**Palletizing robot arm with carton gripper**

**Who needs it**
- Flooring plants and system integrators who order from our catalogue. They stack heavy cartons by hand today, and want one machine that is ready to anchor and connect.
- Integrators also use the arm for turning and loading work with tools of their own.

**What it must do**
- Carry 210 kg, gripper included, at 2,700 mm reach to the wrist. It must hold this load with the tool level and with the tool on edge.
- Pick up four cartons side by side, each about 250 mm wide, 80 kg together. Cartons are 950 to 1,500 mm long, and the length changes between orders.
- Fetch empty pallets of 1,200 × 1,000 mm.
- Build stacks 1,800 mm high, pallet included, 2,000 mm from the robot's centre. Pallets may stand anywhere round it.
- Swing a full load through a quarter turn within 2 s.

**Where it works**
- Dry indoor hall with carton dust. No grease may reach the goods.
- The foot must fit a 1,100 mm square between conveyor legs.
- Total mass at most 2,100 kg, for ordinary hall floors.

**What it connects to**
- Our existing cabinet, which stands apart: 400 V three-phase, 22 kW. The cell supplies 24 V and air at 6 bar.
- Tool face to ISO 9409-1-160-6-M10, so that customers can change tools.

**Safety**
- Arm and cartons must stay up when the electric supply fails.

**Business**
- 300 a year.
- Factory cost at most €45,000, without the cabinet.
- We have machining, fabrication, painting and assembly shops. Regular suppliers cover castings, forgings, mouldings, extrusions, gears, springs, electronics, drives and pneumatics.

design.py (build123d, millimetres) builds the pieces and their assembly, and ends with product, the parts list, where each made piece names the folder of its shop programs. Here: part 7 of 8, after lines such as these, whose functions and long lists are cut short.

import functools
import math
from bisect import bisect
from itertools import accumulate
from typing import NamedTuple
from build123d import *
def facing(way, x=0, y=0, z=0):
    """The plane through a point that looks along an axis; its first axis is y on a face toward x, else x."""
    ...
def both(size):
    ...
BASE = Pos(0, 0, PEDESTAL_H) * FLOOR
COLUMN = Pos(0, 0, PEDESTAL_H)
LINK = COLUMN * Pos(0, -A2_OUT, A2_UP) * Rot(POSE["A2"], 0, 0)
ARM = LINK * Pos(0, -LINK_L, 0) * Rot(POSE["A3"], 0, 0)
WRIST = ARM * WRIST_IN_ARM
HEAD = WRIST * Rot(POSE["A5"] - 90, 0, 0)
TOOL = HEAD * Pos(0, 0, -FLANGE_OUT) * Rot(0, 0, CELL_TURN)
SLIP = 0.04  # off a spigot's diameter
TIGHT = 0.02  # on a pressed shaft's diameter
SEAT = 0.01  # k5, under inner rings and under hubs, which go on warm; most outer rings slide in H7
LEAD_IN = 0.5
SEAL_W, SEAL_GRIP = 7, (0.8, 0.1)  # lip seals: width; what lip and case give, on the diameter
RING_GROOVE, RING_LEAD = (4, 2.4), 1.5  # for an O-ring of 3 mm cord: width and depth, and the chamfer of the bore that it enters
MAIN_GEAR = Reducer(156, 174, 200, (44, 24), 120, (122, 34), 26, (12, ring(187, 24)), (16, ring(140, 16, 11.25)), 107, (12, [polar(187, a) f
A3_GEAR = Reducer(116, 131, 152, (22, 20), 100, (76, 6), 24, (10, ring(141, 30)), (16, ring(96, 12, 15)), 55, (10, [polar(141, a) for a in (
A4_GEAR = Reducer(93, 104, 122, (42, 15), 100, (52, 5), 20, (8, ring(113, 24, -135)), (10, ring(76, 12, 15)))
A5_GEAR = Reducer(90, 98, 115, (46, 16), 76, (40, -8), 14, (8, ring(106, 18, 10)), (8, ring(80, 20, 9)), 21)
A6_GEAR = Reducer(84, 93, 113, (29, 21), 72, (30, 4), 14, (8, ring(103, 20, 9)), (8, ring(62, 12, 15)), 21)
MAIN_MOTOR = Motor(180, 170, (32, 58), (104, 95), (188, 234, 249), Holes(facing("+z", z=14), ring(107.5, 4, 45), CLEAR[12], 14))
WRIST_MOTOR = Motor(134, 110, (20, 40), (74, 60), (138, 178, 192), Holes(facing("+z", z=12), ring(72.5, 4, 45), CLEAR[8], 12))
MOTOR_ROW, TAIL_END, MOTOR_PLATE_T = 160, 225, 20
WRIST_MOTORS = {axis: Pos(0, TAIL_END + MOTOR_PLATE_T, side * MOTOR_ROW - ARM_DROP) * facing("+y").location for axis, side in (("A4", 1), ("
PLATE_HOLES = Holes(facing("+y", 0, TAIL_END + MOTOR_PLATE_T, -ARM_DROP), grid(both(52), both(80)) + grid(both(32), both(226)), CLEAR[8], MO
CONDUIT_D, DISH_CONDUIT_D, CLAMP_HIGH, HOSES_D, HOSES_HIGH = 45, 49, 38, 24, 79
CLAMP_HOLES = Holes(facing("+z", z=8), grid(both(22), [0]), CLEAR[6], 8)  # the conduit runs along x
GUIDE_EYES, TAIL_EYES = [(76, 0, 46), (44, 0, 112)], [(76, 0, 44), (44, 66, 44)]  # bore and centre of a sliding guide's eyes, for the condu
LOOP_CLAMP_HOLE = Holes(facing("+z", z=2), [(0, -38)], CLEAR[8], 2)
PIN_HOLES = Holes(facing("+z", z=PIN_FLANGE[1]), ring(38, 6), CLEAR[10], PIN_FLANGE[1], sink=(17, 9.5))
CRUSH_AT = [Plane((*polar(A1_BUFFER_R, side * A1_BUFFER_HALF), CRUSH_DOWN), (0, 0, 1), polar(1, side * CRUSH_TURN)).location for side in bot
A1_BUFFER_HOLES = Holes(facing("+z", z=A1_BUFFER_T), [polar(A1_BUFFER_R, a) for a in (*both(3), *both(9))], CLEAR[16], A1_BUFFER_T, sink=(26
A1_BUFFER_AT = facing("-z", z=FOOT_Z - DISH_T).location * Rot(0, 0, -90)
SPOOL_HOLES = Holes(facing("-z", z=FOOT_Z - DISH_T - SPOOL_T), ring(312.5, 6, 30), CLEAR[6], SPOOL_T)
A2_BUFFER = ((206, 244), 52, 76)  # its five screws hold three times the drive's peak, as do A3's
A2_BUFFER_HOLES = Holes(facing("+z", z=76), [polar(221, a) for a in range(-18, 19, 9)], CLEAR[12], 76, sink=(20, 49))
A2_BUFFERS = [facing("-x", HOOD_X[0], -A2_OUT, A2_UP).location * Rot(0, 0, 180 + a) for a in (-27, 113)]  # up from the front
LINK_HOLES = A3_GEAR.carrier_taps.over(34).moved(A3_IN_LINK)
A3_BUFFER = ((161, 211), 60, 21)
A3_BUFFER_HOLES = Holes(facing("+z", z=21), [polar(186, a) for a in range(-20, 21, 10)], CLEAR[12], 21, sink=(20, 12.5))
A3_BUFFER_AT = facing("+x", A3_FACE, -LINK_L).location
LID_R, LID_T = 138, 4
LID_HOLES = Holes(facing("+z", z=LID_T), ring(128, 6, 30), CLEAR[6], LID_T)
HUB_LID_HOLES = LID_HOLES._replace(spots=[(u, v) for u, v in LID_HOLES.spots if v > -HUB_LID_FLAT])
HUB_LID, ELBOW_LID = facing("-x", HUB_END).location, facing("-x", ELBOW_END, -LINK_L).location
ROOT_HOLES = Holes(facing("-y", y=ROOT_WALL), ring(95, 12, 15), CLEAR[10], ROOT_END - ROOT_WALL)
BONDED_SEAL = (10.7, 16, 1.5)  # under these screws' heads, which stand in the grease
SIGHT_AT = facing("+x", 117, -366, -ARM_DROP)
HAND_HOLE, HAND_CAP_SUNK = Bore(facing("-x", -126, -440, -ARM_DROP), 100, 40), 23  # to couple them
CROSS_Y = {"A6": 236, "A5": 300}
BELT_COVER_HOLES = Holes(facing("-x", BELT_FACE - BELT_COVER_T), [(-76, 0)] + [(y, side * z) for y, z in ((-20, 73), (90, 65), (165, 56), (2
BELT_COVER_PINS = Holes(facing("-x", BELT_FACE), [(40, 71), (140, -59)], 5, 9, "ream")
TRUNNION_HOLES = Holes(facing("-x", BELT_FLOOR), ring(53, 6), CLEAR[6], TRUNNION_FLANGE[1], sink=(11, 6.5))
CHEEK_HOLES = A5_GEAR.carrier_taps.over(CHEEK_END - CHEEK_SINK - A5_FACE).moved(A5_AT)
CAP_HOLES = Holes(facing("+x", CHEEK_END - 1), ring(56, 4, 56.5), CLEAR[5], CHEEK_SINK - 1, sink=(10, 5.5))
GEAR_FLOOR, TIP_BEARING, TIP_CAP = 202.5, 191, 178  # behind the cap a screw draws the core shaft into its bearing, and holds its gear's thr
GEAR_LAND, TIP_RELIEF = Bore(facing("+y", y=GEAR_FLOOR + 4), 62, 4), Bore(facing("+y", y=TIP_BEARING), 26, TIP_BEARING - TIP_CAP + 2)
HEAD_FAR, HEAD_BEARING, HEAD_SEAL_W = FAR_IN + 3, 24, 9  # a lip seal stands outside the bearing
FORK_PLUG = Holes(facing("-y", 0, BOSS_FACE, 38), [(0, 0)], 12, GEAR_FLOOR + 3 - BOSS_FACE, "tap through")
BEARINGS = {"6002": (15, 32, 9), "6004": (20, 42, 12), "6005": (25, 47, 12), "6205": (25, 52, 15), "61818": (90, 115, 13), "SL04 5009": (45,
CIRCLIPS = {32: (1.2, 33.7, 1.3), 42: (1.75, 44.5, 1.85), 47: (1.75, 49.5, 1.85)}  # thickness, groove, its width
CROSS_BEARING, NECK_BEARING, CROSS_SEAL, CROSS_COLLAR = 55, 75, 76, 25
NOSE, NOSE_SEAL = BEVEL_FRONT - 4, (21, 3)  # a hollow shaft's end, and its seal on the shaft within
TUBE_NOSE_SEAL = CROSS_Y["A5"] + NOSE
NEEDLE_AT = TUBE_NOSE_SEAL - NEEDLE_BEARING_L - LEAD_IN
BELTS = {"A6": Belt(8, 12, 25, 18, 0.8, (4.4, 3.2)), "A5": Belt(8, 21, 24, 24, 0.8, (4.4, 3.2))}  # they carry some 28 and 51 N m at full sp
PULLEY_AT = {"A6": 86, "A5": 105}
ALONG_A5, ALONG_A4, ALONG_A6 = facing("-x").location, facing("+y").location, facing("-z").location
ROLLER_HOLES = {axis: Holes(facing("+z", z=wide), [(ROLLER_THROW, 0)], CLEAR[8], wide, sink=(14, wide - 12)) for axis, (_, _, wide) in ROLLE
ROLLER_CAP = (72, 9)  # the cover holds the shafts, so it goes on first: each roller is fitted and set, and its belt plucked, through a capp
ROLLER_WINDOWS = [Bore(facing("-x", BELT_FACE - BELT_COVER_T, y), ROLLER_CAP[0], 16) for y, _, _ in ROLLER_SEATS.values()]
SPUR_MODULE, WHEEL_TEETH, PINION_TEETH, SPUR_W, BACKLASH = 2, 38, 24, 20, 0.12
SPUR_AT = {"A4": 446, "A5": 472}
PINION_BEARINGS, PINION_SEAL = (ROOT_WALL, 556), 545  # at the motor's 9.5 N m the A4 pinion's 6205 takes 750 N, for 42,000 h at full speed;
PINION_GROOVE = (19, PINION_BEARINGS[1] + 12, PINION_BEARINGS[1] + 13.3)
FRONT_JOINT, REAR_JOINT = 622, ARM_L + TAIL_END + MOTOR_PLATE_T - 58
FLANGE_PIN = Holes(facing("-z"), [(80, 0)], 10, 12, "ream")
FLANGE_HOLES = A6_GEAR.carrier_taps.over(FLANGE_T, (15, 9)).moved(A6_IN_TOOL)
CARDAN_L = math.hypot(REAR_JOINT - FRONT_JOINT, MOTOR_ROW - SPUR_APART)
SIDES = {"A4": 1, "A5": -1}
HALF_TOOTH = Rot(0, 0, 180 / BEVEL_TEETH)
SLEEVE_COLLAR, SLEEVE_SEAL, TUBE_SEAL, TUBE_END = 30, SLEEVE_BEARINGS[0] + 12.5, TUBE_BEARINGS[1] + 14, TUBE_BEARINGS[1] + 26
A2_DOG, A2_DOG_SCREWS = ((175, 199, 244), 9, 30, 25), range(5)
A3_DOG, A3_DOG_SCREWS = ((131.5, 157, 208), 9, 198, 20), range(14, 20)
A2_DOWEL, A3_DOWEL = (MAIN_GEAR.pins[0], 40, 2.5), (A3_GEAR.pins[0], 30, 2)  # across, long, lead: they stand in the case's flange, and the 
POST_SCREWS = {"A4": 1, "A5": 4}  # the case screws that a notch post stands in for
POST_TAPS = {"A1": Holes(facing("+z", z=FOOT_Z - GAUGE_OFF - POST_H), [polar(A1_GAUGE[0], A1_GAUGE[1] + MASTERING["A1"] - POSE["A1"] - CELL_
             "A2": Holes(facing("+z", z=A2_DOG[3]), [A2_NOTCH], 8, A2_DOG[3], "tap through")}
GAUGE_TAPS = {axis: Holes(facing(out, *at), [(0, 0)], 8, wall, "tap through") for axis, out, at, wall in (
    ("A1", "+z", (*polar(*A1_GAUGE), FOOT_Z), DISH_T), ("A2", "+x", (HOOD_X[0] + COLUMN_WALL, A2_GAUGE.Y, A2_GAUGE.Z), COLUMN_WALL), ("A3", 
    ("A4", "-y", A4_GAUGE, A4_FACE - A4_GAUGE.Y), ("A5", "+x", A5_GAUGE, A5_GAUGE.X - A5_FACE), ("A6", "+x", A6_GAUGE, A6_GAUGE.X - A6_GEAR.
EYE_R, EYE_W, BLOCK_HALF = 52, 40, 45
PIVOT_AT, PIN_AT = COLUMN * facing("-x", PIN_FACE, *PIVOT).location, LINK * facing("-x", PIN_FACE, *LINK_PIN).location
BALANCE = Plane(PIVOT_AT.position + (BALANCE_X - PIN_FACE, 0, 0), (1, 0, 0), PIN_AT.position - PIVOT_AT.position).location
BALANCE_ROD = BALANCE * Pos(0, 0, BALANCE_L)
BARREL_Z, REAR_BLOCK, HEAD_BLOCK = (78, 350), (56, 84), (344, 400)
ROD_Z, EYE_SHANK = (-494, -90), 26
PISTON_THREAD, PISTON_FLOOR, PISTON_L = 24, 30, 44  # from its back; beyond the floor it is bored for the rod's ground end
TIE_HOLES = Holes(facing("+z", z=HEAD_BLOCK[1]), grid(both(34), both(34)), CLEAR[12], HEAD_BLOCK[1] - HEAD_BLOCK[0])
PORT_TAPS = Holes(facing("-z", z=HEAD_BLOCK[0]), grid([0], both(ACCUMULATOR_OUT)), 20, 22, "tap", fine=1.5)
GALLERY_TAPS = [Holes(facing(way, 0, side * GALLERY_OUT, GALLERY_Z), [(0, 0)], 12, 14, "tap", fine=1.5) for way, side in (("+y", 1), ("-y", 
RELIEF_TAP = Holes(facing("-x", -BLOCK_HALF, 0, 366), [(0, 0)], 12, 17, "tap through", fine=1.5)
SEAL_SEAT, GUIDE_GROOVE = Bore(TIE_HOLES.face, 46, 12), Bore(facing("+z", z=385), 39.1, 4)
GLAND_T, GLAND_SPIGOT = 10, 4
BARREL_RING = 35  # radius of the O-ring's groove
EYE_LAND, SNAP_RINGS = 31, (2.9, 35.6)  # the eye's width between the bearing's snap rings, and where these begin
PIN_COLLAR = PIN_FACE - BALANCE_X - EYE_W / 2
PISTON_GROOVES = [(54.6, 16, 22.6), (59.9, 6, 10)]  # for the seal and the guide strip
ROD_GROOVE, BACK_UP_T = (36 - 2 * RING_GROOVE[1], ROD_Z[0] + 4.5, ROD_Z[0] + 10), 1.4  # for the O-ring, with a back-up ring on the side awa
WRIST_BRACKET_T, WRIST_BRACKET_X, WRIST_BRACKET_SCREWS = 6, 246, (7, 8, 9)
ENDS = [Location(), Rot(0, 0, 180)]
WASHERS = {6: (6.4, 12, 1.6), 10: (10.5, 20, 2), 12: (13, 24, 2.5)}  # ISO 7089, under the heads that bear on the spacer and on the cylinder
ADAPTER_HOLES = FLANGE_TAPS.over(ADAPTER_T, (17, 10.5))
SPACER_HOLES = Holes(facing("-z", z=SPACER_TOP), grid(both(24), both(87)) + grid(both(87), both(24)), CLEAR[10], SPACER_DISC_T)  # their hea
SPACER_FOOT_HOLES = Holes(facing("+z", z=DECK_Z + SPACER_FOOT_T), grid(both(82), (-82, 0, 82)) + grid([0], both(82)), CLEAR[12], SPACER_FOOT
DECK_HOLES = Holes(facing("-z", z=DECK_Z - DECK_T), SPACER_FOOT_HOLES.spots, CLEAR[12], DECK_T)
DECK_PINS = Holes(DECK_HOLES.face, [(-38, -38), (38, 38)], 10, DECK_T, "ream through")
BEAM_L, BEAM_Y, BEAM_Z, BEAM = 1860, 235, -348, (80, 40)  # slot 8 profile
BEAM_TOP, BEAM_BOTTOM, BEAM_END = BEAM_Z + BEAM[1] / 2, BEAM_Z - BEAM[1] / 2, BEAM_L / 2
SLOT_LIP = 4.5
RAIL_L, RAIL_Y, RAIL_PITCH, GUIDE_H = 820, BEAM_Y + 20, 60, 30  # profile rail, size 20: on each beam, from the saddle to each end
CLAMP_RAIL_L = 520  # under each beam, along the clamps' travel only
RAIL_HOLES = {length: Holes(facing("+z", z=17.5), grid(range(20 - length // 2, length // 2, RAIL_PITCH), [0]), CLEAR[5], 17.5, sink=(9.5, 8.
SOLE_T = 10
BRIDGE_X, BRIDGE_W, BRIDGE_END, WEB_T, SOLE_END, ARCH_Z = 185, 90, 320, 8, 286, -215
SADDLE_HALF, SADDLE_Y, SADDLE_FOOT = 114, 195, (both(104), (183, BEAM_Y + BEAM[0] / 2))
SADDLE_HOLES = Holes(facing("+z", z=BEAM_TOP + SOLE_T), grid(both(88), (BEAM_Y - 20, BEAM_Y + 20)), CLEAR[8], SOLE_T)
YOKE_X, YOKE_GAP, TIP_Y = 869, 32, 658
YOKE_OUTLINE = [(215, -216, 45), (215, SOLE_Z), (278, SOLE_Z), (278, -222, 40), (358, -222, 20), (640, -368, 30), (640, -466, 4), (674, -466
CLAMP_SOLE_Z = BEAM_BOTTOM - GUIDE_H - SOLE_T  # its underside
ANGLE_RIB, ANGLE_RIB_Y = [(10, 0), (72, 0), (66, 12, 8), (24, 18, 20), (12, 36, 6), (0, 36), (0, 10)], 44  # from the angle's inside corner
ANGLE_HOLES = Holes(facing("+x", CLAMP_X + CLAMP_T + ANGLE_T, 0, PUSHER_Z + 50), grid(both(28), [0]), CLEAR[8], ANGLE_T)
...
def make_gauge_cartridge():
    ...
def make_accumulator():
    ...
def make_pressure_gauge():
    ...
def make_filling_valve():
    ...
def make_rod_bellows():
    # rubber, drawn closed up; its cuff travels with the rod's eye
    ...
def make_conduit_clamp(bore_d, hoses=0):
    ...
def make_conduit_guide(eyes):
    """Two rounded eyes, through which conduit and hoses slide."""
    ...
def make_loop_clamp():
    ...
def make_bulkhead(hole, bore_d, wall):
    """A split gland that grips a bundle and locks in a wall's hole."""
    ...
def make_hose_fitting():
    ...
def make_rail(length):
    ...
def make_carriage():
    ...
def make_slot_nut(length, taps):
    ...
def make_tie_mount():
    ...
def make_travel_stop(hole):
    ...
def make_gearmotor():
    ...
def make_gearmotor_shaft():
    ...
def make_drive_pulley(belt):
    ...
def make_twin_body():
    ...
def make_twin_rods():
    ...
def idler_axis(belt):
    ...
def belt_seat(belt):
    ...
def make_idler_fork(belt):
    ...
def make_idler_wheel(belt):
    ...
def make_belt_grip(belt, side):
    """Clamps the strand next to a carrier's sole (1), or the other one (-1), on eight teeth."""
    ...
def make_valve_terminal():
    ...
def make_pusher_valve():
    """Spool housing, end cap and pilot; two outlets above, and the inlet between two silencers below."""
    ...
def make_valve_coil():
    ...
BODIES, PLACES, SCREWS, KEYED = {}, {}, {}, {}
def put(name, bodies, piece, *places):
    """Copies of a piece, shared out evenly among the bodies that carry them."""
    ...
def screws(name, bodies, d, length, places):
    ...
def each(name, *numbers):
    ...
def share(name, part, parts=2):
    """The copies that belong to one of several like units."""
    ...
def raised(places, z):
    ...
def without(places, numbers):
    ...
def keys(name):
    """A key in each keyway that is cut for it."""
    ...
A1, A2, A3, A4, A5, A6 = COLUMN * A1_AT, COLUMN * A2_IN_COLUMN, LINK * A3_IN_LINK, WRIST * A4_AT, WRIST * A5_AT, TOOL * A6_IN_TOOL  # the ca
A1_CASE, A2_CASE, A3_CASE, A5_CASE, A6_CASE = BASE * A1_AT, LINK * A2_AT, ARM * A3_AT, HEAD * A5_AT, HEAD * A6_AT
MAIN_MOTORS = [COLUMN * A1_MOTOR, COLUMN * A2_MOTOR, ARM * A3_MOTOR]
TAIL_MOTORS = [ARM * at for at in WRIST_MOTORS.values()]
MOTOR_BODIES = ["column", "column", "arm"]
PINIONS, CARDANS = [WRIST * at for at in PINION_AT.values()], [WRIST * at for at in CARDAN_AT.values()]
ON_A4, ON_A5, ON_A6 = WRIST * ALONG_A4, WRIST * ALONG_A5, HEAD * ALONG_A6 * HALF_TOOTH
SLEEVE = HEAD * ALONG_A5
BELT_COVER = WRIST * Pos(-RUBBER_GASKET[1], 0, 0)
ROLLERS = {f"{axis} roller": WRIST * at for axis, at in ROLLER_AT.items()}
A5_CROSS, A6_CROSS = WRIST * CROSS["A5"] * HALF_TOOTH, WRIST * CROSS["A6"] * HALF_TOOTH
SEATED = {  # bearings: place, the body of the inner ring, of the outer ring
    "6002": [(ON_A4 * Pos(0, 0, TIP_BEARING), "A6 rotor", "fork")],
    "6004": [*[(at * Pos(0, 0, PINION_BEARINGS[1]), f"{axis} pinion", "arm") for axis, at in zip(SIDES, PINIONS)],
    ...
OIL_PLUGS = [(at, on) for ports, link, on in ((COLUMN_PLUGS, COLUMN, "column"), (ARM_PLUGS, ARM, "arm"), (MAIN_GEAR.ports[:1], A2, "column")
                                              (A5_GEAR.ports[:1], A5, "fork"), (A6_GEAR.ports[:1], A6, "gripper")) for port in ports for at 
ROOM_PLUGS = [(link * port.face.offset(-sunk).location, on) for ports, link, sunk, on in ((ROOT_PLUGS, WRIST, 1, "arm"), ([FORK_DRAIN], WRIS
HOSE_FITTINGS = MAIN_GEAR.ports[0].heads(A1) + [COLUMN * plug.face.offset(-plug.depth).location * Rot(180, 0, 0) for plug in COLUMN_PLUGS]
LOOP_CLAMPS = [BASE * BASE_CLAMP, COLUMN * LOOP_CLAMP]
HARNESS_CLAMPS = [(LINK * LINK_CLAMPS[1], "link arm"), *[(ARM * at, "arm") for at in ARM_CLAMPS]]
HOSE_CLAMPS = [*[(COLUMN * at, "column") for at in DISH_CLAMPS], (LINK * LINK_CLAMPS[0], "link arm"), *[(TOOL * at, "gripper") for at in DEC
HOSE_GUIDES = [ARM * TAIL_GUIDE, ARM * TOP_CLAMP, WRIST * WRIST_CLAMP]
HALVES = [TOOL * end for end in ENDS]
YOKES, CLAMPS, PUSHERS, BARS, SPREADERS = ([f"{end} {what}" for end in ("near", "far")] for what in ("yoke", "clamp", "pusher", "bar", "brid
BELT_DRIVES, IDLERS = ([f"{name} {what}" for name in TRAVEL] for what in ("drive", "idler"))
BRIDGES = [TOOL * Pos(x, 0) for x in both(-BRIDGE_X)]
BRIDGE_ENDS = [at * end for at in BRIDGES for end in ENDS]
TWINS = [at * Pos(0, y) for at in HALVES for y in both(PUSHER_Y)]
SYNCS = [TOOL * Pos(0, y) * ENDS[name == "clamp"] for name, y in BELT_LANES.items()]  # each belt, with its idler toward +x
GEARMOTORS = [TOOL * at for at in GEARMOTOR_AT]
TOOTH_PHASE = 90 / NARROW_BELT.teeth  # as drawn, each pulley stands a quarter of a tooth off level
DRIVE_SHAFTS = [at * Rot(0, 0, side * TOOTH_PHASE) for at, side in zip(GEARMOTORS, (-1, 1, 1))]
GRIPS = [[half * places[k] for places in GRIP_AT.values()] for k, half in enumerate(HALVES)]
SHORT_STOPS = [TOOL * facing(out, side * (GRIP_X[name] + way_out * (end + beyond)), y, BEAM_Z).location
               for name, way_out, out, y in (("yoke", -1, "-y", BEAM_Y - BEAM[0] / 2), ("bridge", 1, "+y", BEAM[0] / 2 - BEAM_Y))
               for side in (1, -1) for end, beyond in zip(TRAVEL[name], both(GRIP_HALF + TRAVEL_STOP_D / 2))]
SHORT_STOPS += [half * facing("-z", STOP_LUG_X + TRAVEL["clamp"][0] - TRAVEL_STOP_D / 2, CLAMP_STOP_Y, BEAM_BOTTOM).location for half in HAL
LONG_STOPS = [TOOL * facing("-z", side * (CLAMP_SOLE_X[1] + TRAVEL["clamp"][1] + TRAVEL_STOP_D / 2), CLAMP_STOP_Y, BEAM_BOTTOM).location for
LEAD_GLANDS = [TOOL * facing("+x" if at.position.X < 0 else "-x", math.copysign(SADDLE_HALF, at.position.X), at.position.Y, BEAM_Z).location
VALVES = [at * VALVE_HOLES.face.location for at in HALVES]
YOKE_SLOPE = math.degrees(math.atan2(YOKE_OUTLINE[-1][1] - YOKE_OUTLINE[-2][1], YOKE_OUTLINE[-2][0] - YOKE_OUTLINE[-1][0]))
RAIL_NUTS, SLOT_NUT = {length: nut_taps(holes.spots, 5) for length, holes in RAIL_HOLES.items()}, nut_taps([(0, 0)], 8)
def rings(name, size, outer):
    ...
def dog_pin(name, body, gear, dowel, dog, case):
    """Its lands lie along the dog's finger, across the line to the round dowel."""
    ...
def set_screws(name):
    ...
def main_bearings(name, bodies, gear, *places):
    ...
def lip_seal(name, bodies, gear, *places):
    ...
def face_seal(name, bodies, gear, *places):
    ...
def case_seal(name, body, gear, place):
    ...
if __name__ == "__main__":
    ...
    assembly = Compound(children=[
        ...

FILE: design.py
        *put("Cable spool", "column", make_cable_spool(), COLUMN),  # Cable spool
        *screws("Spool screw, thread lock", "column", 6, 12, SPOOL_HOLES.heads(COLUMN)),  # Spool screw, thread lock
        *put("Buffer block", "column", make_buffer_block(), COLUMN * A1_BUFFER_AT),  # Buffer block
        *put("Crush tube", "column", make_crush_tube(), *[COLUMN * A1_BUFFER_AT * at for at in CRUSH_AT]),  # Crush tube
        *screws("A1 buffer screw", "column", 16, 60, A1_BUFFER_HOLES.heads(COLUMN * A1_BUFFER_AT)),  # A1 buffer screw
        *put("A2 stop buffer", "column", make_buffer(A2_BUFFER, A2_BUFFER_HOLES), *[COLUMN * at for at in A2_BUFFERS]),  # A2 stop buffer
        *screws("A2 buffer screw", "column", 12, 45, A2_BUFFER_HOLES.heads(*[COLUMN * at for at in A2_BUFFERS])),  # A2 buffer screw
        *put("Main motor stator", MOTOR_BODIES, make_stator(MAIN_MOTOR), *MAIN_MOTORS),  # Main motor stator
        *put("Main motor rotor", ["A1 rotor", "A2 rotor", "A3 rotor"], make_rotor(MAIN_MOTOR), *MAIN_MOTORS),  # Main motor rotor
        *put("Main motor brake", MOTOR_BODIES, make_brake(MAIN_MOTOR), *MAIN_MOTORS),  # Main motor brake
        *put("Main motor resolver", MOTOR_BODIES, make_resolver(MAIN_MOTOR), *MAIN_MOTORS),  # Main motor resolver
        *screws("Main motor screw", MOTOR_BODIES, 12, 35, MAIN_MOTOR.holes.heads(*MAIN_MOTORS)),  # Main motor screw
        # Link arm
        *put("Link arm", "link arm", make_link_arm(), LINK),  # Link arm
        *put("A2 stop dog", "link arm", make_a2_stop_dog(), A2_CASE * MAIN_GEAR.case_holes.face.location),  # A2 stop dog
        *screws("A2 dog screw", "link arm", 12, 75, HOLES["A2 stop dog"][0].heads(PLACES["A2 stop dog-1"])),  # A2 dog screw
        *put("A2 dog dowel", "link arm", make_hardened_dowel(*A2_DOWEL), A2_CASE * Pos(*MAIN_GEAR.pins[1][0], -sum(MAIN_GEAR.flange))),  # A2 dog dowel
        *dog_pin("A2 dog diamond pin", "link arm", MAIN_GEAR, A2_DOWEL, A2_DOG, A2_CASE),  # A2 dog diamond pin
        *put("Hub lid", "link arm", make_hub_lid(), LINK * HUB_LID),  # Hub lid
        *put("Hub gland", "link arm", make_bulkhead(64, CONDUIT_D, LID_T), LINK * HUB_LID),  # Hub gland
        *put("Elbow lid", "link arm", make_elbow_lid(), LINK * ELBOW_LID),  # Elbow lid
        *screws("Lid screw, thread lock", "link arm", 6, 16, HUB_LID_HOLES.heads(LINK * HUB_LID) + LID_HOLES.heads(LINK * ELBOW_LID)),  # Lid screw, thread lock
        *put("A3 stop buffer", "link arm", make_buffer(A3_BUFFER, A3_BUFFER_HOLES), LINK * A3_BUFFER_AT),  # A3 stop buffer
        *screws("A3 buffer screw", "link arm", 12, 30, A3_BUFFER_HOLES.heads(LINK * A3_BUFFER_AT)),  # A3 buffer screw
        # Counterbalance
        *put("Pivot pin", ["column", "link arm"], make_pivot_pin(), PIVOT_AT, PIN_AT),  # Pivot pin
        *screws("Pin flange screw", ["column", "link arm"], 10, 30, PIN_HOLES.heads(PIVOT_AT, PIN_AT)),  # Pin flange screw
        *rings("Pivot bearing inner ring", "SL04 5009", False),  # Pivot bearing inner ring
        *rings("Pivot bearing outer ring", "SL04 5009", True),  # Pivot bearing outer ring
        *put("Snap ring", ["balance cylinder", "balance rod"], make_snap_ring(73, 78.6, 1.5), *[seat[0] * Pos(0, 0, z) for seat in SEATED["SL04 5009"] for z in SNAP_RINGS]),  # Snap ring
        *put("Pin washer", ["column", "link arm"], make_pin_washer(), *[at * Pos(0, 0, PIN_COLLAR + EYE_W) for at in (PIVOT_AT, PIN_AT)]),  # Pin washer
        *screws("Pin screw, thread lock", ["column", "link arm"], 12, 25, [at * Pos(0, 0, PIN_COLLAR + EYE_W + 6) for at in (PIVOT_AT, PIN_AT)]),  # Pin screw, thread lock
        *put("Rear eye", "balance cylinder", make_rear_eye(), BALANCE),  # Rear eye
        *put("Balance barrel", "balance cylinder", make_balance_barrel(), BALANCE),  # Balance barrel
        *put("Barrel O-ring", "balance cylinder", make_o_ring(2 * BARREL_RING - 3, 3), BALANCE * Pos(0, 0, BARREL_Z[1] + 1.2)),  # Barrel O-ring
        *put("Cylinder head", "balance cylinder", make_cylinder_head(), BALANCE),  # Cylinder head
        *put("Rod seal", "balance cylinder", make_ring(34.8, SEAL_SEAT.d, 7), BALANCE * SEAL_SEAT.face.offset(-GLAND_SPIGOT - 7).location),  # Rod seal
        *put("Seal gland", "balance cylinder", make_seal_gland(), BALANCE * SEAL_SEAT.face.location),  # Seal gland
        *put("Rod guide strip", "balance cylinder", make_ring(36, GUIDE_GROOVE.d, 3.9), BALANCE * GUIDE_GROOVE.face.offset(-3.95).location),  # Rod guide strip
        *put("Rod bellows", "balance cylinder", make_rod_bellows(), BALANCE * Pos(0, 0, HEAD_BLOCK[1] + GLAND_T)),  # Rod bellows
        *put("Tie rod", "balance cylinder", make_ring(0, 12, -370), *TIE_HOLES.heads(BALANCE * Pos(0, 0, GLAND_T + 19))),  # Tie rod
        *put("Tie nut", "balance cylinder", make_nut(12, 18, 10.8), *TIE_HOLES.heads(BALANCE * Pos(0, 0, GLAND_T + 4))),  # Tie nut
        *put("Accumulator sealing ring", "balance cylinder", make_ring(20.2, 26, 1.5), *PORT_TAPS.heads(BALANCE)),  # Accumulator sealing ring
        *put("Accumulator", "balance cylinder", make_accumulator(), *PORT_TAPS.over(1.5).heads(BALANCE)),  # Accumulator
        *put("Port sealing ring", "balance cylinder", make_ring(12.2, 16, 1.5), *[at for port in (*GALLERY_TAPS, RELIEF_TAP) for at in port.heads(BALANCE)]),  # Port sealing ring
        *put("Pressure gauge", "balance cylinder", make_pressure_gauge(), *GALLERY_TAPS[0].over(1.5).heads(BALANCE)),  # Pressure gauge
        *put("Filling valve", "balance cylinder", make_filling_valve(), *GALLERY_TAPS[1].over(1.5).heads(BALANCE)),  # Filling valve
        *put("Bursting disc", "balance cylinder", make_hex_bolt(12, 12, 19, 18), *RELIEF_TAP.over(1.5).heads(BALANCE)),  # Bursting disc
        *put("Piston rod", "balance rod", make_piston_rod(), BALANCE_ROD),  # Piston rod
        *put("Piston", "balance rod", make_piston(), BALANCE_ROD * Pos(0, 0, ROD_Z[0] - PISTON_FLOOR)),  # Piston
        *put("Piston seal", "balance rod", make_ring(PISTON_GROOVES[0][0], 64.2, 6.4), PLACES["Piston-1"] * Pos(0, 0, PISTON_GROOVES[0][1] + 0.1)),  # Piston seal
        *put("Piston guide strip", "balance rod", make_ring(PISTON_GROOVES[1][0], 63 - SLIP, 3.9), PLACES["Piston-1"] * Pos(0, 0, PISTON_GROOVES[1][1] + 0.05)),  # Piston guide strip
        *put("Piston O-ring", "balance rod", make_o_ring(31, 3), BALANCE_ROD * Pos(0, 0, ROD_GROOVE[2] - RING_GROOVE[0] / 2)),  # Piston O-ring
        *put("Back-up ring", "balance rod", make_ring(ROD_GROOVE[0], 36, BACK_UP_T), BALANCE_ROD * Pos(0, 0, ROD_GROOVE[1])),  # Back-up ring
        *put("Rod eye", "balance rod", make_rod_eye(), BALANCE_ROD),  # Rod eye
        # A3 and arm
        *put("A3 reducer case", "arm", make_reducer_case(A3_GEAR, A3_GEAR.input_r + 0.1), A3_CASE),  # A3 reducer case
        *put("A3 reducer carrier", "link arm", make_reducer_carrier(A3_GEAR), A3),  # A3 reducer carrier
        *put("A3 reducer input gear", "A3 rotor", make_input_gear(A3_GEAR), A3_CASE),  # A3 reducer input gear
        *main_bearings("A3 reducer bearing", "link arm", A3_GEAR, A3),  # A3 reducer bearing
        *lip_seal("A3 reducer seal", "link arm", A3_GEAR, A3),  # A3 reducer seal
        *face_seal("A3 O-ring", "link arm", A3_GEAR, A3),  # A3 O-ring
        *put("Clamp ring", "link arm", make_clamp_ring(), LINK * LINK_HOLES.face.location),  # Clamp ring
        *screws("A3 carrier screw", "link arm", 16, 70, HOLES["Clamp ring"][0].heads(PLACES["Clamp ring-1"])),  # A3 carrier screw
        *screws("A3 case screw", "arm", 10, 40, without(A3_GEAR.case_holes.heads(A3_CASE), A3_DOG_SCREWS)),  # A3 case screw
        *put("A3 stop dog", "arm", make_a3_stop_dog(), A3_CASE * A3_GEAR.case_holes.face.location),  # A3 stop dog
        *screws("A3 dog screw", "arm", 10, 50, HOLES["A3 stop dog"][0].heads(PLACES["A3 stop dog-1"])),  # A3 dog screw
        *put("A3 dog dowel", "arm", make_hardened_dowel(*A3_DOWEL), A3_CASE * Pos(*A3_GEAR.pins[1][0], -sum(A3_GEAR.flange))),  # A3 dog dowel
        *dog_pin("A3 dog diamond pin", "arm", A3_GEAR, A3_DOWEL, A3_DOG, A3_CASE),  # A3 dog diamond pin
        *put("Arm", "arm", make_arm(), ARM),  # Arm
        *put("Sight cover", "arm", make_sight_cover(), ARM * SIGHT_AT.location),  # Sight cover
        *put("Hand hole cap", "arm", make_ring(0, HAND_HOLE.d + 0.1, 10), ARM * HAND_HOLE.face.offset(-HAND_CAP_SUNK).location),  # Hand hole cap
        *put("Motor plate", "arm", make_motor_plate(), ARM),  # Motor plate
        *screws("Motor plate screw", "arm", 8, 25, PLATE_HOLES.heads(ARM)),  # Motor plate screw
        *put("Wrist motor stator", "arm", make_stator(WRIST_MOTOR), *TAIL_MOTORS),  # Wrist motor stator
        *put("Wrist motor rotor", [f"{axis} rotor" for axis in WRIST_MOTORS], make_rotor(WRIST_MOTOR), *TAIL_MOTORS),  # Wrist motor rotor
        *put("Wrist motor brake", "arm", make_brake(WRIST_MOTOR), *TAIL_MOTORS),  # Wrist motor brake
        *put("Wrist motor resolver", "arm", make_resolver(WRIST_MOTOR), *TAIL_MOTORS),  # Wrist motor resolver
        *screws("Wrist motor screw", "arm", 8, 30, WRIST_MOTOR.holes.heads(*TAIL_MOTORS)),  # Wrist motor screw
        # Drive shafts and wrist root
        *put("Cardan shaft", ["A4 cardan", "A5 cardan"], make_cardan_shaft(), *[at * Rot(0, 0, 90) for at in CARDANS]),  # Cardan shaft
        *put("Universal joint yoke", ["A4 pinion", "A5 pinion"], make_joint_yoke(), *[at * Pos(0, 0, FRONT_JOINT) for at in PINIONS]),  # Universal joint yoke
        *put("Universal joint yoke", ["A4 cardan", "A5 cardan"], make_joint_yoke(), *[at * Rot(0, 0, 90) * Rot(180, 0, 0) for at in CARDANS]),  # Universal joint yoke
        *put("Universal joint yoke", ["A4 cardan", "A5 cardan"], make_joint_yoke(), *[at * Pos(0, 0, CARDAN_L) * Rot(0, 0, 90) for at in CARDANS]),  # Universal joint yoke
        *put("Universal joint yoke", ["A4 rotor", "A5 rotor"], make_joint_yoke(), *[WRIST * Pos(0, REAR_JOINT, side * MOTOR_ROW) * ALONG_A4 * Rot(180, 0, 0) for side in SIDES.values()]),  # Universal joint yoke
        *put("Universal joint cross", ["A4 front cross", "A5 front cross"], make_joint_cross(), *CARDANS),  # Universal joint cross
        *put("Universal joint cross", ["A4 rear cross", "A5 rear cross"], make_joint_cross(), *[at * Pos(0, 0, CARDAN_L) for at in CARDANS]),  # Universal joint cross
        *put("Plug-in shaft", "A6 rotor", make_plug_in_shaft(), ON_A4),  # Plug-in shaft
        *put("Front coupling", "A6 rotor", make_front_coupling(), ON_A4),  # Front coupling
        *put("Rear coupling", "A6 rotor", make_rear_coupling(), ON_A4),  # Rear coupling
        *put("Wrist root", "arm", make_wrist_root(), WRIST),  # Wrist root
        *put("Bonded seal", "arm", make_ring(*BONDED_SEAL), *ROOT_HOLES.heads(WRIST)),  # Bonded seal
        *screws("Wrist root screw", "arm", 10, 100, raised(ROOT_HOLES.heads(WRIST), BONDED_SEAL[2])),  # Wrist root screw
        *put("A4 pinion", "A4 pinion", make_a4_pinion(), PINIONS[0]),  # A4 pinion
        *put("A5 pinion", "A5 pinion", make_a5_pinion(), PINIONS[1]),  # A5 pinion
        *put("Pinion seal", "arm", make_lip_seal(25, 35), *raised(PINIONS, PINION_SEAL)),  # Pinion seal
        *put("Tube seal", "arm", make_lip_seal(25, 47), ON_A4 * Pos(0, 0, TUBE_SEAL)),  # Tube seal
        *put("Pinion shaft circlip", ["A4 pinion", "A5 pinion"], make_pinion_shaft_circlip(), *raised(PINIONS, PINION_GROOVE[1] + 0.05)),  # Pinion shaft circlip
        *put("Pinion circlip", "arm", make_circlip(42), *[at * Pos(0, 0, PINION_BEARINGS[1] + 12.1) for at in PINIONS]),  # Pinion circlip
        *put("A4 wheel", "A4 input", make_a4_wheel(), ON_A4 * Pos(0, 0, SPUR_AT["A4"])),  # A4 wheel
        *put("Wheel circlip", "A4 input", make_snap_ring(37.5, 46.3, 1.75), ON_A4 * Pos(0, 0, SPUR_AT["A4"] + SPUR_W + 0.1)),  # Wheel circlip
        *put("A5 wheel", "A5 tube", make_a5_wheel(), ON_A4 * Pos(0, 0, SPUR_AT["A5"])),  # A5 wheel
        *put("Wheel spacer", "A5 tube", make_wheel_spacer(), ON_A4 * Pos(0, 0, SPUR_AT["A5"] + SPUR_W)),  # Wheel spacer
        *rings("Bearing 6002 inner ring", "6002", False),  # Bearing 6002 inner ring
        *rings("Bearing 6002 outer ring", "6002", True),  # Bearing 6002 outer ring
        *rings("Bearing 6004 inner ring", "6004", False),  # Bearing 6004 inner ring
        *rings("Bearing 6004 outer ring", "6004", True),  # Bearing 6004 outer ring
        *rings("Bearing 6005 inner ring", "6005", False),  # Bearing 6005 inner ring
        *rings("Bearing 6005 outer ring", "6005", True),  # Bearing 6005 outer ring
        *rings("Bearing 6205 inner ring", "6205", False),  # Bearing 6205 inner ring
        *rings("Bearing 6205 outer ring", "6205", True),  # Bearing 6205 outer ring
        # A4 and fork
        *put("A4 reducer case", "arm", make_reducer_case(A4_GEAR, 88), A4),  # A4 reducer case
        *put("A4 reducer carrier", "fork", make_reducer_carrier(A4_GEAR), A4),  # A4 reducer carrier
        *put("A4 reducer input gear", "A4 input", make_input_gear(A4_GEAR), A4),  # A4 reducer input gear
        *main_bearings("A4 reducer bearing", "fork", A4_GEAR, A4),  # A4 reducer bearing
        *lip_seal("A4 reducer seal", "fork", A4_GEAR, A4),  # A4 reducer seal
        *face_seal("A4 O-ring", "fork", A4_GEAR, A4),  # A4 O-ring
        *case_seal("A4 case O-ring", "arm", A4_GEAR, A4),  # A4 case O-ring
        *screws("A4 case screw", "arm", 8, 30, without(A4_GEAR.case_holes.heads(A4), (*WRIST_BRACKET_SCREWS, POST_SCREWS["A4"]))),  # A4 case screw
        *screws("A4 carrier screw", "fork", 10, 100, carrier_holes(A4_GEAR)[0].heads(A4)),  # A4 carrier screw
        *put("Fork", "fork", make_fork(), WRIST),  # Fork
        *put("Fork plug, thread lock", "fork", make_set_screw(12, 12), *FORK_PLUG.heads(WRIST)),  # Fork plug, thread lock
        *put("A5 tube shaft", "A5 tube", make_a5_tube_shaft(), ON_A4),  # A5 tube shaft
        *put("A6 core shaft", "A6 rotor", make_a6_core_shaft(), ON_A4),  # A6 core shaft
        *put("Long cross shaft", ["A6 cross shaft", "A5 cross shaft"], make_long_cross_shaft(), A6_CROSS, A5_CROSS),  # Long cross shaft
        *put("Short cross shaft", "A6 input", make_short_cross_shaft(), ON_A6),  # Short cross shaft
        *put("Cross circlip", ["fork", "fork", "head"], make_circlip(42), *[SEATED["6004"][k][0] * Pos(0, 0, 12.1) for k in (2, 4, 7)]),  # Cross circlip
        *put("Tip circlip", "fork", make_circlip(32), ON_A4 * Pos(0, 0, TIP_BEARING + 9.1)),  # Tip circlip
        *put("Tip washer", "A6 rotor", make_ring(6.4, 18, 1.6), ON_A4 * Pos(0, 0, TIP_BEARING - 1.6)),  # Tip washer
        *screws("Tip screw, thread lock", "A6 rotor", 6, 12, [ON_A4 * facing("-z", z=TIP_BEARING - 1.6).location]),  # Tip screw, thread lock
        *put("Tip cap", "fork", make_ring(0, TIP_RELIEF.d + 0.1, 4), ON_A4 * Pos(0, 0, TIP_CAP)),  # Tip cap
        *put("Hollow shaft circlip", "fork", make_circlip(47), *[SEATED["6005"][k][0] * Pos(0, 0, -CIRCLIPS[47][2]) for k in (2, 0)]),  # Hollow shaft circlip
        *put("Cross shaft seal", "fork", make_lip_seal(CROSS_COLLAR, 42), *[at * Pos(0, 0, CROSS_SEAL) for at in (A6_CROSS, A5_CROSS)]),  # Cross shaft seal
        *put("Hollow shaft seal", ["A5 tube", "A6 sleeve"], make_ring(14.4, NOSE_SEAL[0] + 0.1, NOSE_SEAL[1]), ON_A4 * Pos(0, 0, TUBE_NOSE_SEAL), SLEEVE * Pos(0, 0, NOSE)),  # Hollow shaft seal
        *put("Needle bearing cup", "A5 tube", make_needle_bearing_cup(), ON_A4 * Pos(0, 0, NEEDLE_AT)),  # Needle bearing cup
        *put("Needle bearing needles", "A5 tube", make_needle_bearing_needles(), ON_A4 * Pos(0, 0, NEEDLE_AT)),  # Needle bearing needles
        *put("Bevel spacer", ["A6 cross shaft", "A5 cross shaft", "A6 input"], make_bevel_spacer(), A6_CROSS, A5_CROSS, ON_A6),  # Bevel spacer
        *put("Bevel gear", ["A6 cross shaft", "A5 cross shaft", "A6 input", "A6 rotor"], make_bevel_gear(20), A6_CROSS, A5_CROSS, ON_A6, ON_A4 * Pos(0, 0, CROSS_Y["A6"])),  # Bevel gear
        *put("Hollow bevel gear", ["A5 tube", "A6 sleeve"], make_bevel_gear(25), ON_A4 * Pos(0, 0, CROSS_Y["A5"]), SLEEVE),  # Hollow bevel gear
        *put("Trunnion", "fork", make_trunnion(), WRIST),  # Trunnion
        *screws("Trunnion screw, thread lock", "fork", 6, 16, TRUNNION_HOLES.heads(WRIST)),  # Trunnion screw, thread lock
        *put("A6 sleeve", "A6 sleeve", make_a6_sleeve(), SLEEVE),  # A6 sleeve

        *put("Sleeve seal", "fork", make_sleeve_seal(), ON_A5 * Pos(0, 0, SLEEVE_SEAL + SEAL_W) * Rot(180, 0, 0)),  # Sleeve seal
        *put("A5 through shaft", "A5 input", make_a5_through_shaft(), ON_A5),  # A5 through shaft
        *keys("Cardan key"),  # Cardan key
        *keys("Plug-in key"),  # Plug-in key
        *keys("Pinion key"),  # Pinion key
        *keys("Core key"),  # Core key
        *keys("Cross key"),  # Cross key
        *keys("Pulley key"),  # Pulley key
        *keys("Coupling key"),  # Coupling key
        *keys("Through key"),  # Through key
        *keys("Tube key"),  # Tube key
        *keys("Sleeve key"),  # Sleeve key
        *keys("Wheel key"),  # Wheel key
        *put("Pulley", "A6 cross shaft", make_pulley("Pulley"), A6_CROSS),  # Pulley
        *put("Wide pulley", "A5 cross shaft", make_pulley("Wide pulley"), A5_CROSS),  # Wide pulley
        *put("Plain pulley", "A5 input", make_pulley("Plain pulley"), ON_A5),  # Plain pulley
        *put("Hollow pulley", "A6 sleeve", make_pulley("Hollow pulley"), SLEEVE),  # Hollow pulley
        *put("A5 belt", "fork", make_belt(BELTS["A5"], CROSS_Y["A5"]), ON_A5 * Pos(0, 0, PULLEY_AT["A5"])),  # A5 belt
        *put("A6 belt", "fork", make_belt(BELTS["A6"], CROSS_Y["A6"]), ON_A5 * Pos(0, 0, PULLEY_AT["A6"])),  # A6 belt
        *set_screws("Hub set screw, thread lock"),  # Hub set screw, thread lock
        *put("Tension roller hub", "fork", make_roller_hub("A6"), ROLLERS["A6 roller"]),  # Tension roller hub
        *put("Tension roller", "A6 roller", make_roller("A6"), ROLLERS["A6 roller"]),  # Tension roller
        *put("Wide tension roller hub", "fork", make_roller_hub("A5"), ROLLERS["A5 roller"]),  # Wide tension roller hub
        *put("Wide tension roller", "A5 roller", make_roller("A5"), ROLLERS["A5 roller"]),  # Wide tension roller
        *screws("Roller screw", "fork", 8, 25, [at for axis, holes in ROLLER_HOLES.items() for at in holes.heads(ROLLERS[f"{axis} roller"])]),  # Roller screw
        *put("Belt cover gasket", "fork", make_belt_cover_gasket(), WRIST),  # Belt cover gasket
        *put("Belt cover", "fork", make_belt_cover(), BELT_COVER),  # Belt cover
        *put("Roller cap", "fork", make_ring(0, ROLLER_CAP[0] + SEAL_GRIP[1], ROLLER_CAP[1]), *[BELT_COVER * window.face.offset(-ROLLER_CAP[1] - LEAD_IN).location for window in ROLLER_WINDOWS]),  # Roller cap
        *put("Cover dowel", "fork", make_ring(0, 5 + TIGHT, 16), *[at * Pos(0, 0, -8) for at in BELT_COVER_PINS.heads(WRIST)]),  # Cover dowel
        *screws("Belt cover screw", "fork", 5, 25, BELT_COVER_HOLES.heads(BELT_COVER)),  # Belt cover screw
        # A5, head and A6
        *put("A5 reducer case", "head", make_reducer_case(A5_GEAR, A5_GEAR.input_r + 0.1), A5_CASE),  # A5 reducer case
        *put("A5 reducer carrier", "fork", make_reducer_carrier(A5_GEAR), A5),  # A5 reducer carrier
        *put("A5 reducer input gear", "A5 input", make_input_gear(A5_GEAR), A5),  # A5 reducer input gear
        *main_bearings("A5 reducer bearing", "fork", A5_GEAR, A5),  # A5 reducer bearing
        *lip_seal("A5 reducer seal", "fork", A5_GEAR, A5),  # A5 reducer seal
        *face_seal("A5 O-ring", "fork", A5_GEAR, A5),  # A5 O-ring
        *case_seal("A5 case O-ring", "head", A5_GEAR, A5_CASE),  # A5 case O-ring
        *screws("A5 case screw", "head", 8, 30, without(A5_GEAR.case_holes.heads(A5_CASE), [POST_SCREWS["A5"]])),  # A5 case screw
        *screws("A5 carrier screw", "fork", 8, 35, CHEEK_HOLES.heads(WRIST)),  # A5 carrier screw
        *put("Cheek cap", "fork", make_cheek_cap(), WRIST),  # Cheek cap
        *screws("Cheek cap screw", "fork", 5, 16, CAP_HOLES.heads(WRIST)),  # Cheek cap screw
        *put("Head", "head", make_head(), HEAD),  # Head
        *rings("Head bearing inner ring", "61818", False),  # Head bearing inner ring
        *rings("Head bearing outer ring", "61818", True),  # Head bearing outer ring
        *put("Head seal", "head", make_lip_seal(*BEARINGS["61818"][:2], HEAD_SEAL_W), SLEEVE * Pos(0, 0, -HEAD_FAR - HEAD_SEAL_W)),  # Head seal
        *put("A6 reducer case", "head", make_reducer_case(A6_GEAR, A6_GEAR.input_r + 0.1), A6_CASE),  # A6 reducer case
        *put("A6 reducer carrier", "gripper", make_reducer_carrier(A6_GEAR), A6),  # A6 reducer carrier
        *put("A6 reducer input gear", "A6 input", make_input_gear(A6_GEAR), A6_CASE * HALF_TOOTH),  # A6 reducer input gear
        *main_bearings("A6 reducer bearing", "gripper", A6_GEAR, A6),  # A6 reducer bearing
        *lip_seal("A6 reducer seal", "gripper", A6_GEAR, A6),  # A6 reducer seal
        *face_seal("A6 O-ring", "gripper", A6_GEAR, A6),  # A6 O-ring
        *case_seal("A6 case O-ring", "head", A6_GEAR, A6_CASE),  # A6 case O-ring
        *screws("A6 case screw", "head", 8, 35, A6_GEAR.case_holes.heads(A6_CASE)),  # A6 case screw
        *put("Tool flange", "gripper", make_tool_flange(), TOOL),  # Tool flange
        *screws("Flange screw", "gripper", 8, 25, FLANGE_HOLES.heads(TOOL)),  # Flange screw
        # Mastering and lubrication
        *put("Zeroing gauge", ["column", "column", "link arm", "fork", "fork", "head"], make_gauge_cartridge(), *[link * tap.face.location for link, tap in zip((COLUMN, COLUMN, LINK, WRIST, WRIST, HEAD), GAUGE_TAPS.values())]),  # Zeroing gauge
        *put("Notch post", ["base", "link arm"], make_notch_post(), *POST_TAPS["A1"].heads(BASE), *POST_TAPS["A2"].heads(PLACES["A2 stop dog-1"])),  # Notch post
        *put("Notch post", ["arm", "head"], make_notch_post(), A4_GEAR.case_holes.heads(A4)[POST_SCREWS["A4"]], A5_GEAR.case_holes.heads(A5_CASE)[POST_SCREWS["A5"]]),  # Notch post
        *put("Oil plug", [on for _, on in OIL_PLUGS], make_hex_bolt(10, 8, 14, 7), *[at for at, _ in OIL_PLUGS]),  # Oil plug
        *put("Hose fitting", "column", make_hose_fitting(), *HOSE_FITTINGS),  # Hose fitting
        *put("Gear room plug", [on for _, on in ROOM_PLUGS], make_set_screw(12, 10), *[at for at, _ in ROOM_PLUGS]),  # Gear room plug
        # Conduit brackets and clamps
        *put("Elbow bracket", "arm", make_elbow_bracket(), ARM),  # Elbow bracket
        *screws("Elbow bracket screw, thread lock", "arm", 8, 20, HOLES["Elbow bracket"][0].heads(ARM)),  # Elbow bracket screw, thread lock
        *put("Wrist bracket", "arm", make_wrist_bracket(), WRIST),  # Wrist bracket
        *screws("Wrist bracket screw", "arm", 8, 35, HOLES["Wrist bracket"][0].heads(WRIST)),  # Wrist bracket screw
        *put("Loop clamp", ["base", "column"], make_loop_clamp(), *LOOP_CLAMPS),  # Loop clamp
        *screws("Loop clamp screw, thread lock", ["base", "column"], 8, 12, LOOP_CLAMP_HOLE.heads(*LOOP_CLAMPS)),  # Loop clamp screw, thread lock
        *put("Conduit clamp", [on for _, on in HARNESS_CLAMPS], make_conduit_clamp(CONDUIT_D), *[at for at, _ in HARNESS_CLAMPS]),  # Conduit clamp
        *put("Conduit and hose clamp", "column", make_conduit_clamp(DISH_CONDUIT_D, HOSES_D), *[at for at, _ in HOSE_CLAMPS[:3]]),  # Conduit and hose clamp
        *put("Tool conduit clamp", [on for _, on in HOSE_CLAMPS[3:]], make_conduit_clamp(CONDUIT_D, HOSES_D), *[at for at, _ in HOSE_CLAMPS[3:]]),  # Tool conduit clamp
        *screws("Conduit clamp screw, thread lock", [on for _, on in HARNESS_CLAMPS], 6, 16, CLAMP_HOLES.heads(*[at for at, _ in HARNESS_CLAMPS])),  # Conduit clamp screw, thread lock
        *put("Tail guide", "arm", make_conduit_guide(TAIL_EYES), HOSE_GUIDES[0]),  # Tail guide
        *put("Conduit guide", "arm", make_conduit_guide(GUIDE_EYES), *HOSE_GUIDES[1:]),  # Conduit guide
        *screws("Hose clamp screw, thread lock", ["arm"] * 3 + [on for _, on in HOSE_CLAMPS], 6, 16, CLAMP_HOLES.heads(*HOSE_GUIDES, *[at for at, _ in HOSE_CLAMPS])),  # Hose clamp screw, thread lock
        # Gripper: spacer, saddle and frame
        *put("Spacer disc", "gripper", make_spacer_disc(), TOOL),  # Spacer disc
        *put("Spacer tube", "gripper", make_spacer_tube(), TOOL),  # Spacer tube
        *put("Spacer foot", "gripper", make_spacer_foot(), TOOL),  # Spacer foot
        *put("Adapter disc", "gripper", make_adapter_disc(), TOOL),  # Adapter disc
        *screws("Adapter screw", "gripper", 10, 25, ADAPTER_HOLES.heads(TOOL)),  # Adapter screw
        *put("Flange dowel", "gripper", make_ring(0, 10 + SEAT, 36), *[at * Pos(0, 0, -11.5) for at in FLANGE_PIN.heads(TOOL)]),  # Flange dowel
        *put("Spacer disc washer", "gripper", make_ring(*WASHERS[10]), *SPACER_HOLES.heads(TOOL)),  # Spacer disc washer
        *screws("Spacer screw", "gripper", 10, 30, raised(SPACER_HOLES.heads(TOOL), WASHERS[10][2])),  # Spacer screw
        *put("Spacer foot washer", "gripper", make_ring(*WASHERS[12]), *SPACER_FOOT_HOLES.heads(TOOL)),  # Spacer foot washer
        *screws("Deck screw", "gripper", 12, 45, raised(SPACER_FOOT_HOLES.heads(TOOL), WASHERS[12][2])),  # Deck screw
        *put("Deck dowel", "gripper", make_ring(0, 10 + SEAT, 24), *[at * Pos(0, 0, -24) for at in DECK_PINS.heads(TOOL)]),  # Deck dowel
        *put("Deck washer", "gripper", make_ring(13, 37, 3), *DECK_HOLES.heads(TOOL)),  # Deck washer
        *put("Deck nut", "gripper", make_lock_nut(12, 18, 10.8), *[at * Pos(0, 0, 3) for at in DECK_HOLES.heads(TOOL)]),  # Deck nut
        *put("Deck", "gripper", make_deck(), TOOL),  # Deck
        *put("Saddle cheek", "gripper", make_saddle_cheek(), *[at * Pos(0, SADDLE_Y) for at in HALVES]),  # Saddle cheek
        *put("Saddle web", "gripper", make_saddle_web(), *[at * Pos(SADDLE_HALF - WEB_T / 2, 0) for at in HALVES]),  # Saddle web
        *put("Saddle foot", "gripper", make_saddle_foot(), *HALVES),  # Saddle foot
        *put("Lead gland", "gripper", make_bulkhead(LEAD_HOLES.d, LEAD_D, WEB_T), *LEAD_GLANDS),  # Lead gland
        *screws("Saddle screw", "gripper", 8, 20, SADDLE_HOLES.heads(*HALVES)),  # Saddle screw
        *put("Slot nut", "gripper", make_slot_nut(22, SLOT_NUT), *raised(raised(SADDLE_HOLES.heads(*HALVES), -SOLE_T) + SHORT_STOPS + LONG_STOPS, -SLOT_LIP)),  # Slot nut
        *put("Travel stop", "gripper", make_travel_stop(SHORT_STOP), *SHORT_STOPS),  # Travel stop
        *put("Long travel stop", "gripper", make_travel_stop(LONG_STOP), *LONG_STOPS),  # Long travel stop
        *screws("Travel stop screw", "gripper", 8, 20, SHORT_STOP.heads(*SHORT_STOPS) + LONG_STOP.heads(*LONG_STOPS)),  # Travel stop screw
        *put("Tie mount", "gripper", make_tie_mount(), *[TOOL * Pos(0, BEAM_Y - 20, BEAM_TOP) * end * Pos(x, 0) for end in ENDS for x in TIE_MOUNTS]),  # Tie mount
        *put("Beam", "gripper", make_beam(), *[TOOL * Pos(0, y, BEAM_Z) for y in both(BEAM_Y)]),  # Beam
        *put("End plate", "gripper", make_end_plate(), *HALVES),  # End plate
        *put("End tab", "gripper", make_end_tab(), *[at * END_TAB_AT for at in HALVES]),  # End tab
        *screws("End plate screw", "gripper", 8, 30, END_HOLES.heads(*HALVES)),  # End plate screw
        *put("Guide rail", "gripper", make_rail(RAIL_L), *[TOOL * at for at in RAILS]),  # Guide rail
        *put("Slot nut strip", "gripper", make_slot_nut(RAIL_L - 20, RAIL_NUTS[RAIL_L]), *[TOOL * at * Pos(0, 0, -SLOT_LIP) for at in RAILS]),  # Slot nut strip
        *screws("Rail screw", "gripper", 5, 20, RAIL_HOLES[RAIL_L].heads(*[TOOL * at for at in RAILS])),  # Rail screw
        *put("Clamp guide rail", "gripper", make_rail(CLAMP_RAIL_L), *[TOOL * at for at in CLAMP_RAILS]),  # Clamp guide rail
        *put("Short slot nut strip", "gripper", make_slot_nut(CLAMP_RAIL_L - 20, RAIL_NUTS[CLAMP_RAIL_L]), *[TOOL * at * Pos(0, 0, -SLOT_LIP) for at in CLAMP_RAILS]),  # Short slot nut strip
        *screws("Clamp rail screw", "gripper", 5, 20, RAIL_HOLES[CLAMP_RAIL_L].heads(*[TOOL * at for at in CLAMP_RAILS])),  # Clamp rail screw
        *put("Guide carriage", YOKES, make_carriage(), *[at * guide for at in HALVES for guide in YOKE_GUIDES]),  # Guide carriage
        *put("Guide carriage", SPREADERS, make_carriage(), *[at * Pos(BRIDGE_X, 0) * guide for at in HALVES for guide in BRIDGE_GUIDES]),  # Guide carriage
        *put("Clamp guide carriage", CLAMPS, make_carriage(), *[at * guide for at in HALVES for guide in CLAMP_GUIDES]),  # Clamp guide carriage
        *screws("Carriage screw", YOKES + CLAMPS + SPREADERS, 5, 16, GUIDE_HOLES.heads(*[PLACES[copy] for copy in share("Guide carriage", 0) + each("Clamp guide carriage") + share("Guide carriage", 1)])),  # Carriage screw
        *put("Valve terminal", "gripper", make_valve_terminal(), TOOL),  # Valve terminal
        *screws("Terminal screw", "gripper", 6, 16, TERMINAL_HOLES.heads(TOOL)),  # Terminal screw
        *put("Pusher valve", "gripper", make_pusher_valve(), *VALVES),  # Pusher valve
        *put("Valve coil", "gripper", make_valve_coil(), *VALVES),  # Valve coil
        *screws("Valve screw", "gripper", 4, 40, VALVE_HOLES.heads(*HALVES)),  # Valve screw
        # Pallet yokes
        *put("Yoke sole", YOKES, make_yoke_sole(), *HALVES),  # Yoke sole
        *put("Yoke plate", YOKES, make_yoke_plate(), *[at * Pos(YOKE_X + x, 0) for at in HALVES for x in both((YOKE_GAP + WEB_T) / 2)]),  # Yoke plate
        *put("Yoke post", YOKES, make_yoke_post(), *[at * Pos(YOKE_X, 0) for at in HALVES]),  # Yoke post
        *put("Yoke strip", YOKES, make_yoke_strip(), *[at * Pos(YOKE_X, 0) * end * Pos(0, *YOKE_OUTLINE[-1][:2]) * Rot(-YOKE_SLOPE, 0, 0) for at in HALVES for end in ENDS]),  # Yoke strip
        *put("Hook tip", YOKES, make_hook_tip(), *[at * Pos(YOKE_X, y) for at in HALVES for y in both(TIP_Y)]),  # Hook tip
        # Belt drives
        *put("Gearmotor", "gripper", make_gearmotor(), *GEARMOTORS[::2]),  # Gearmotor
        *put("Gearmotor shaft", BELT_DRIVES[::2], make_gearmotor_shaft(), *DRIVE_SHAFTS[::2]),  # Gearmotor shaft
        *put("Bridge gearmotor", "gripper", make_gearmotor(), GEARMOTORS[1]),  # Bridge gearmotor
        *put("Bridge gearmotor shaft", BELT_DRIVES[1], make_gearmotor_shaft(), DRIVE_SHAFTS[1]),  # Bridge gearmotor shaft
        *screws("Gearmotor screw", "gripper", 6, 25, GEARMOTOR_HOLES.heads(*GEARMOTORS)),  # Gearmotor screw
        *put("Drive pulley", BELT_DRIVES[:2], make_drive_pulley(NARROW_BELT), *raised(DRIVE_SHAFTS[:2], PULLEY_SEAT)),  # Drive pulley
        *put("Wide drive pulley", BELT_DRIVES[2], make_drive_pulley(WIDE_BELT), *raised(DRIVE_SHAFTS[2:], PULLEY_SEAT)),  # Wide drive pulley
        *put("Pulley washer", BELT_DRIVES, make_ring(6.4, 25, 3), *raised(GEARMOTORS, PULLEY_SEAT + NARROW_BELT.rim)),  # Pulley washer
        *screws("Pulley screw, thread lock", BELT_DRIVES, 6, 16, raised(GEARMOTORS, PULLEY_SEAT + NARROW_BELT.rim + 3)),  # Pulley screw, thread lock
        *put("Idler fork", "gripper", make_idler_fork(NARROW_BELT), *SYNCS[:2]),  # Idler fork
        *put("Idler pulley", IDLERS[:2], make_idler_wheel(NARROW_BELT), *[at * idler_axis(NARROW_BELT) * Rot(0, 0, TOOTH_PHASE) for at in SYNCS[:2]]),  # Idler pulley
        *put("Wide idler fork", "gripper", make_idler_fork(WIDE_BELT), SYNCS[2]),  # Wide idler fork
        *put("Wide idler pulley", IDLERS[2], make_idler_wheel(WIDE_BELT), SYNCS[2] * idler_axis(WIDE_BELT) * Rot(0, 0, -TOOTH_PHASE)),  # Wide idler pulley
        *put("Idler shim", "gripper", make_ring(6.4, 14, IDLER_SHIM), *IDLER_TAPS.heads(*SYNCS)),  # Idler shim

        *screws("Idler screw", "gripper", 6, 25, IDLER_HOLES.heads(*SYNCS)),  # Idler screw
        *put("Yoke belt", "gripper", make_belt(NARROW_BELT, BELT_SPAN), SYNCS[0] * belt_seat(NARROW_BELT)),  # Yoke belt
        *put("Bridge belt", "gripper", make_belt(NARROW_BELT, BELT_SPAN), SYNCS[1] * belt_seat(NARROW_BELT)),  # Bridge belt
        *put("Clamp belt", "gripper", make_belt(WIDE_BELT, BELT_SPAN), SYNCS[2] * belt_seat(WIDE_BELT)),  # Clamp belt
        *put("Upper belt clamp", [YOKES[0], SPREADERS[0]], make_belt_grip(NARROW_BELT, 1), *GRIPS[0][:2]),  # Upper belt clamp
        *put("Lower belt clamp", [YOKES[1], SPREADERS[1]], make_belt_grip(NARROW_BELT, -1), *GRIPS[1][:2]),  # Lower belt clamp
        *put("Wide lower belt clamp", CLAMPS[0], make_belt_grip(WIDE_BELT, 1), GRIPS[0][2]),  # Wide lower belt clamp
        *put("Wide upper belt clamp", CLAMPS[1], make_belt_grip(WIDE_BELT, -1), GRIPS[1][2]),  # Wide upper belt clamp
        *screws("Belt clamp screw", [f"{end} {name}" for end in ("near", "far") for name in TRAVEL], 6, 20, GRIP_HOLES.heads(*GRIPS[0], *GRIPS[1])),  # Belt clamp screw
        # Bridges
        *put("Bridge web", SPREADERS, make_bridge_web(), *[at * Pos((BRIDGE_W - WEB_T) / 2, 0) for at in BRIDGE_ENDS]),  # Bridge web
        *put("Bridge post", SPREADERS, make_bridge_post(), *BRIDGES),  # Bridge post
        *put("Bridge sole", SPREADERS, make_bridge_sole(), *BRIDGES),  # Bridge sole
        *put("Upright", SPREADERS, make_upright(), *BRIDGE_ENDS),  # Upright
        *put("Shelf", SPREADERS, make_shelf(), *BRIDGE_ENDS),  # Shelf
        # Carton clamps
        *put("Clamp sole", CLAMPS, make_clamp_sole(), *HALVES),  # Clamp sole
        *put("Stop lug", CLAMPS, make_stop_lug(), *[at * Pos(STOP_LUG_X, CLAMP_STOP_Y, CLAMP_SOLE_Z + SOLE_T) for at in HALVES]),  # Stop lug
        *put("Clamp plate", CLAMPS, make_clamp_plate(), *HALVES),  # Clamp plate
        *put("Cylinder angle", CLAMPS, make_cylinder_angle(), *TWINS),  # Cylinder angle
        *put("Angle rib", CLAMPS, make_angle_rib(), *[at * Pos(ANGLE_HOLES.face.origin.X, y, TWIN_HOLES.face.origin.Z) for at in TWINS for y in both(ANGLE_RIB_Y)]),  # Angle rib
        *screws("Angle screw, thread lock", CLAMPS, 8, 16, ANGLE_HOLES.heads(*TWINS)),  # Angle screw, thread lock
        *put("Twin cylinder body", CLAMPS, make_twin_body(), *TWINS),  # Twin cylinder body
        *put("Twin cylinder rods", PUSHERS, make_twin_rods(), *TWINS),  # Twin cylinder rods
        *put("Twin cylinder washer", CLAMPS, make_ring(*WASHERS[6]), *TWIN_HOLES.heads(*TWINS)),  # Twin cylinder washer
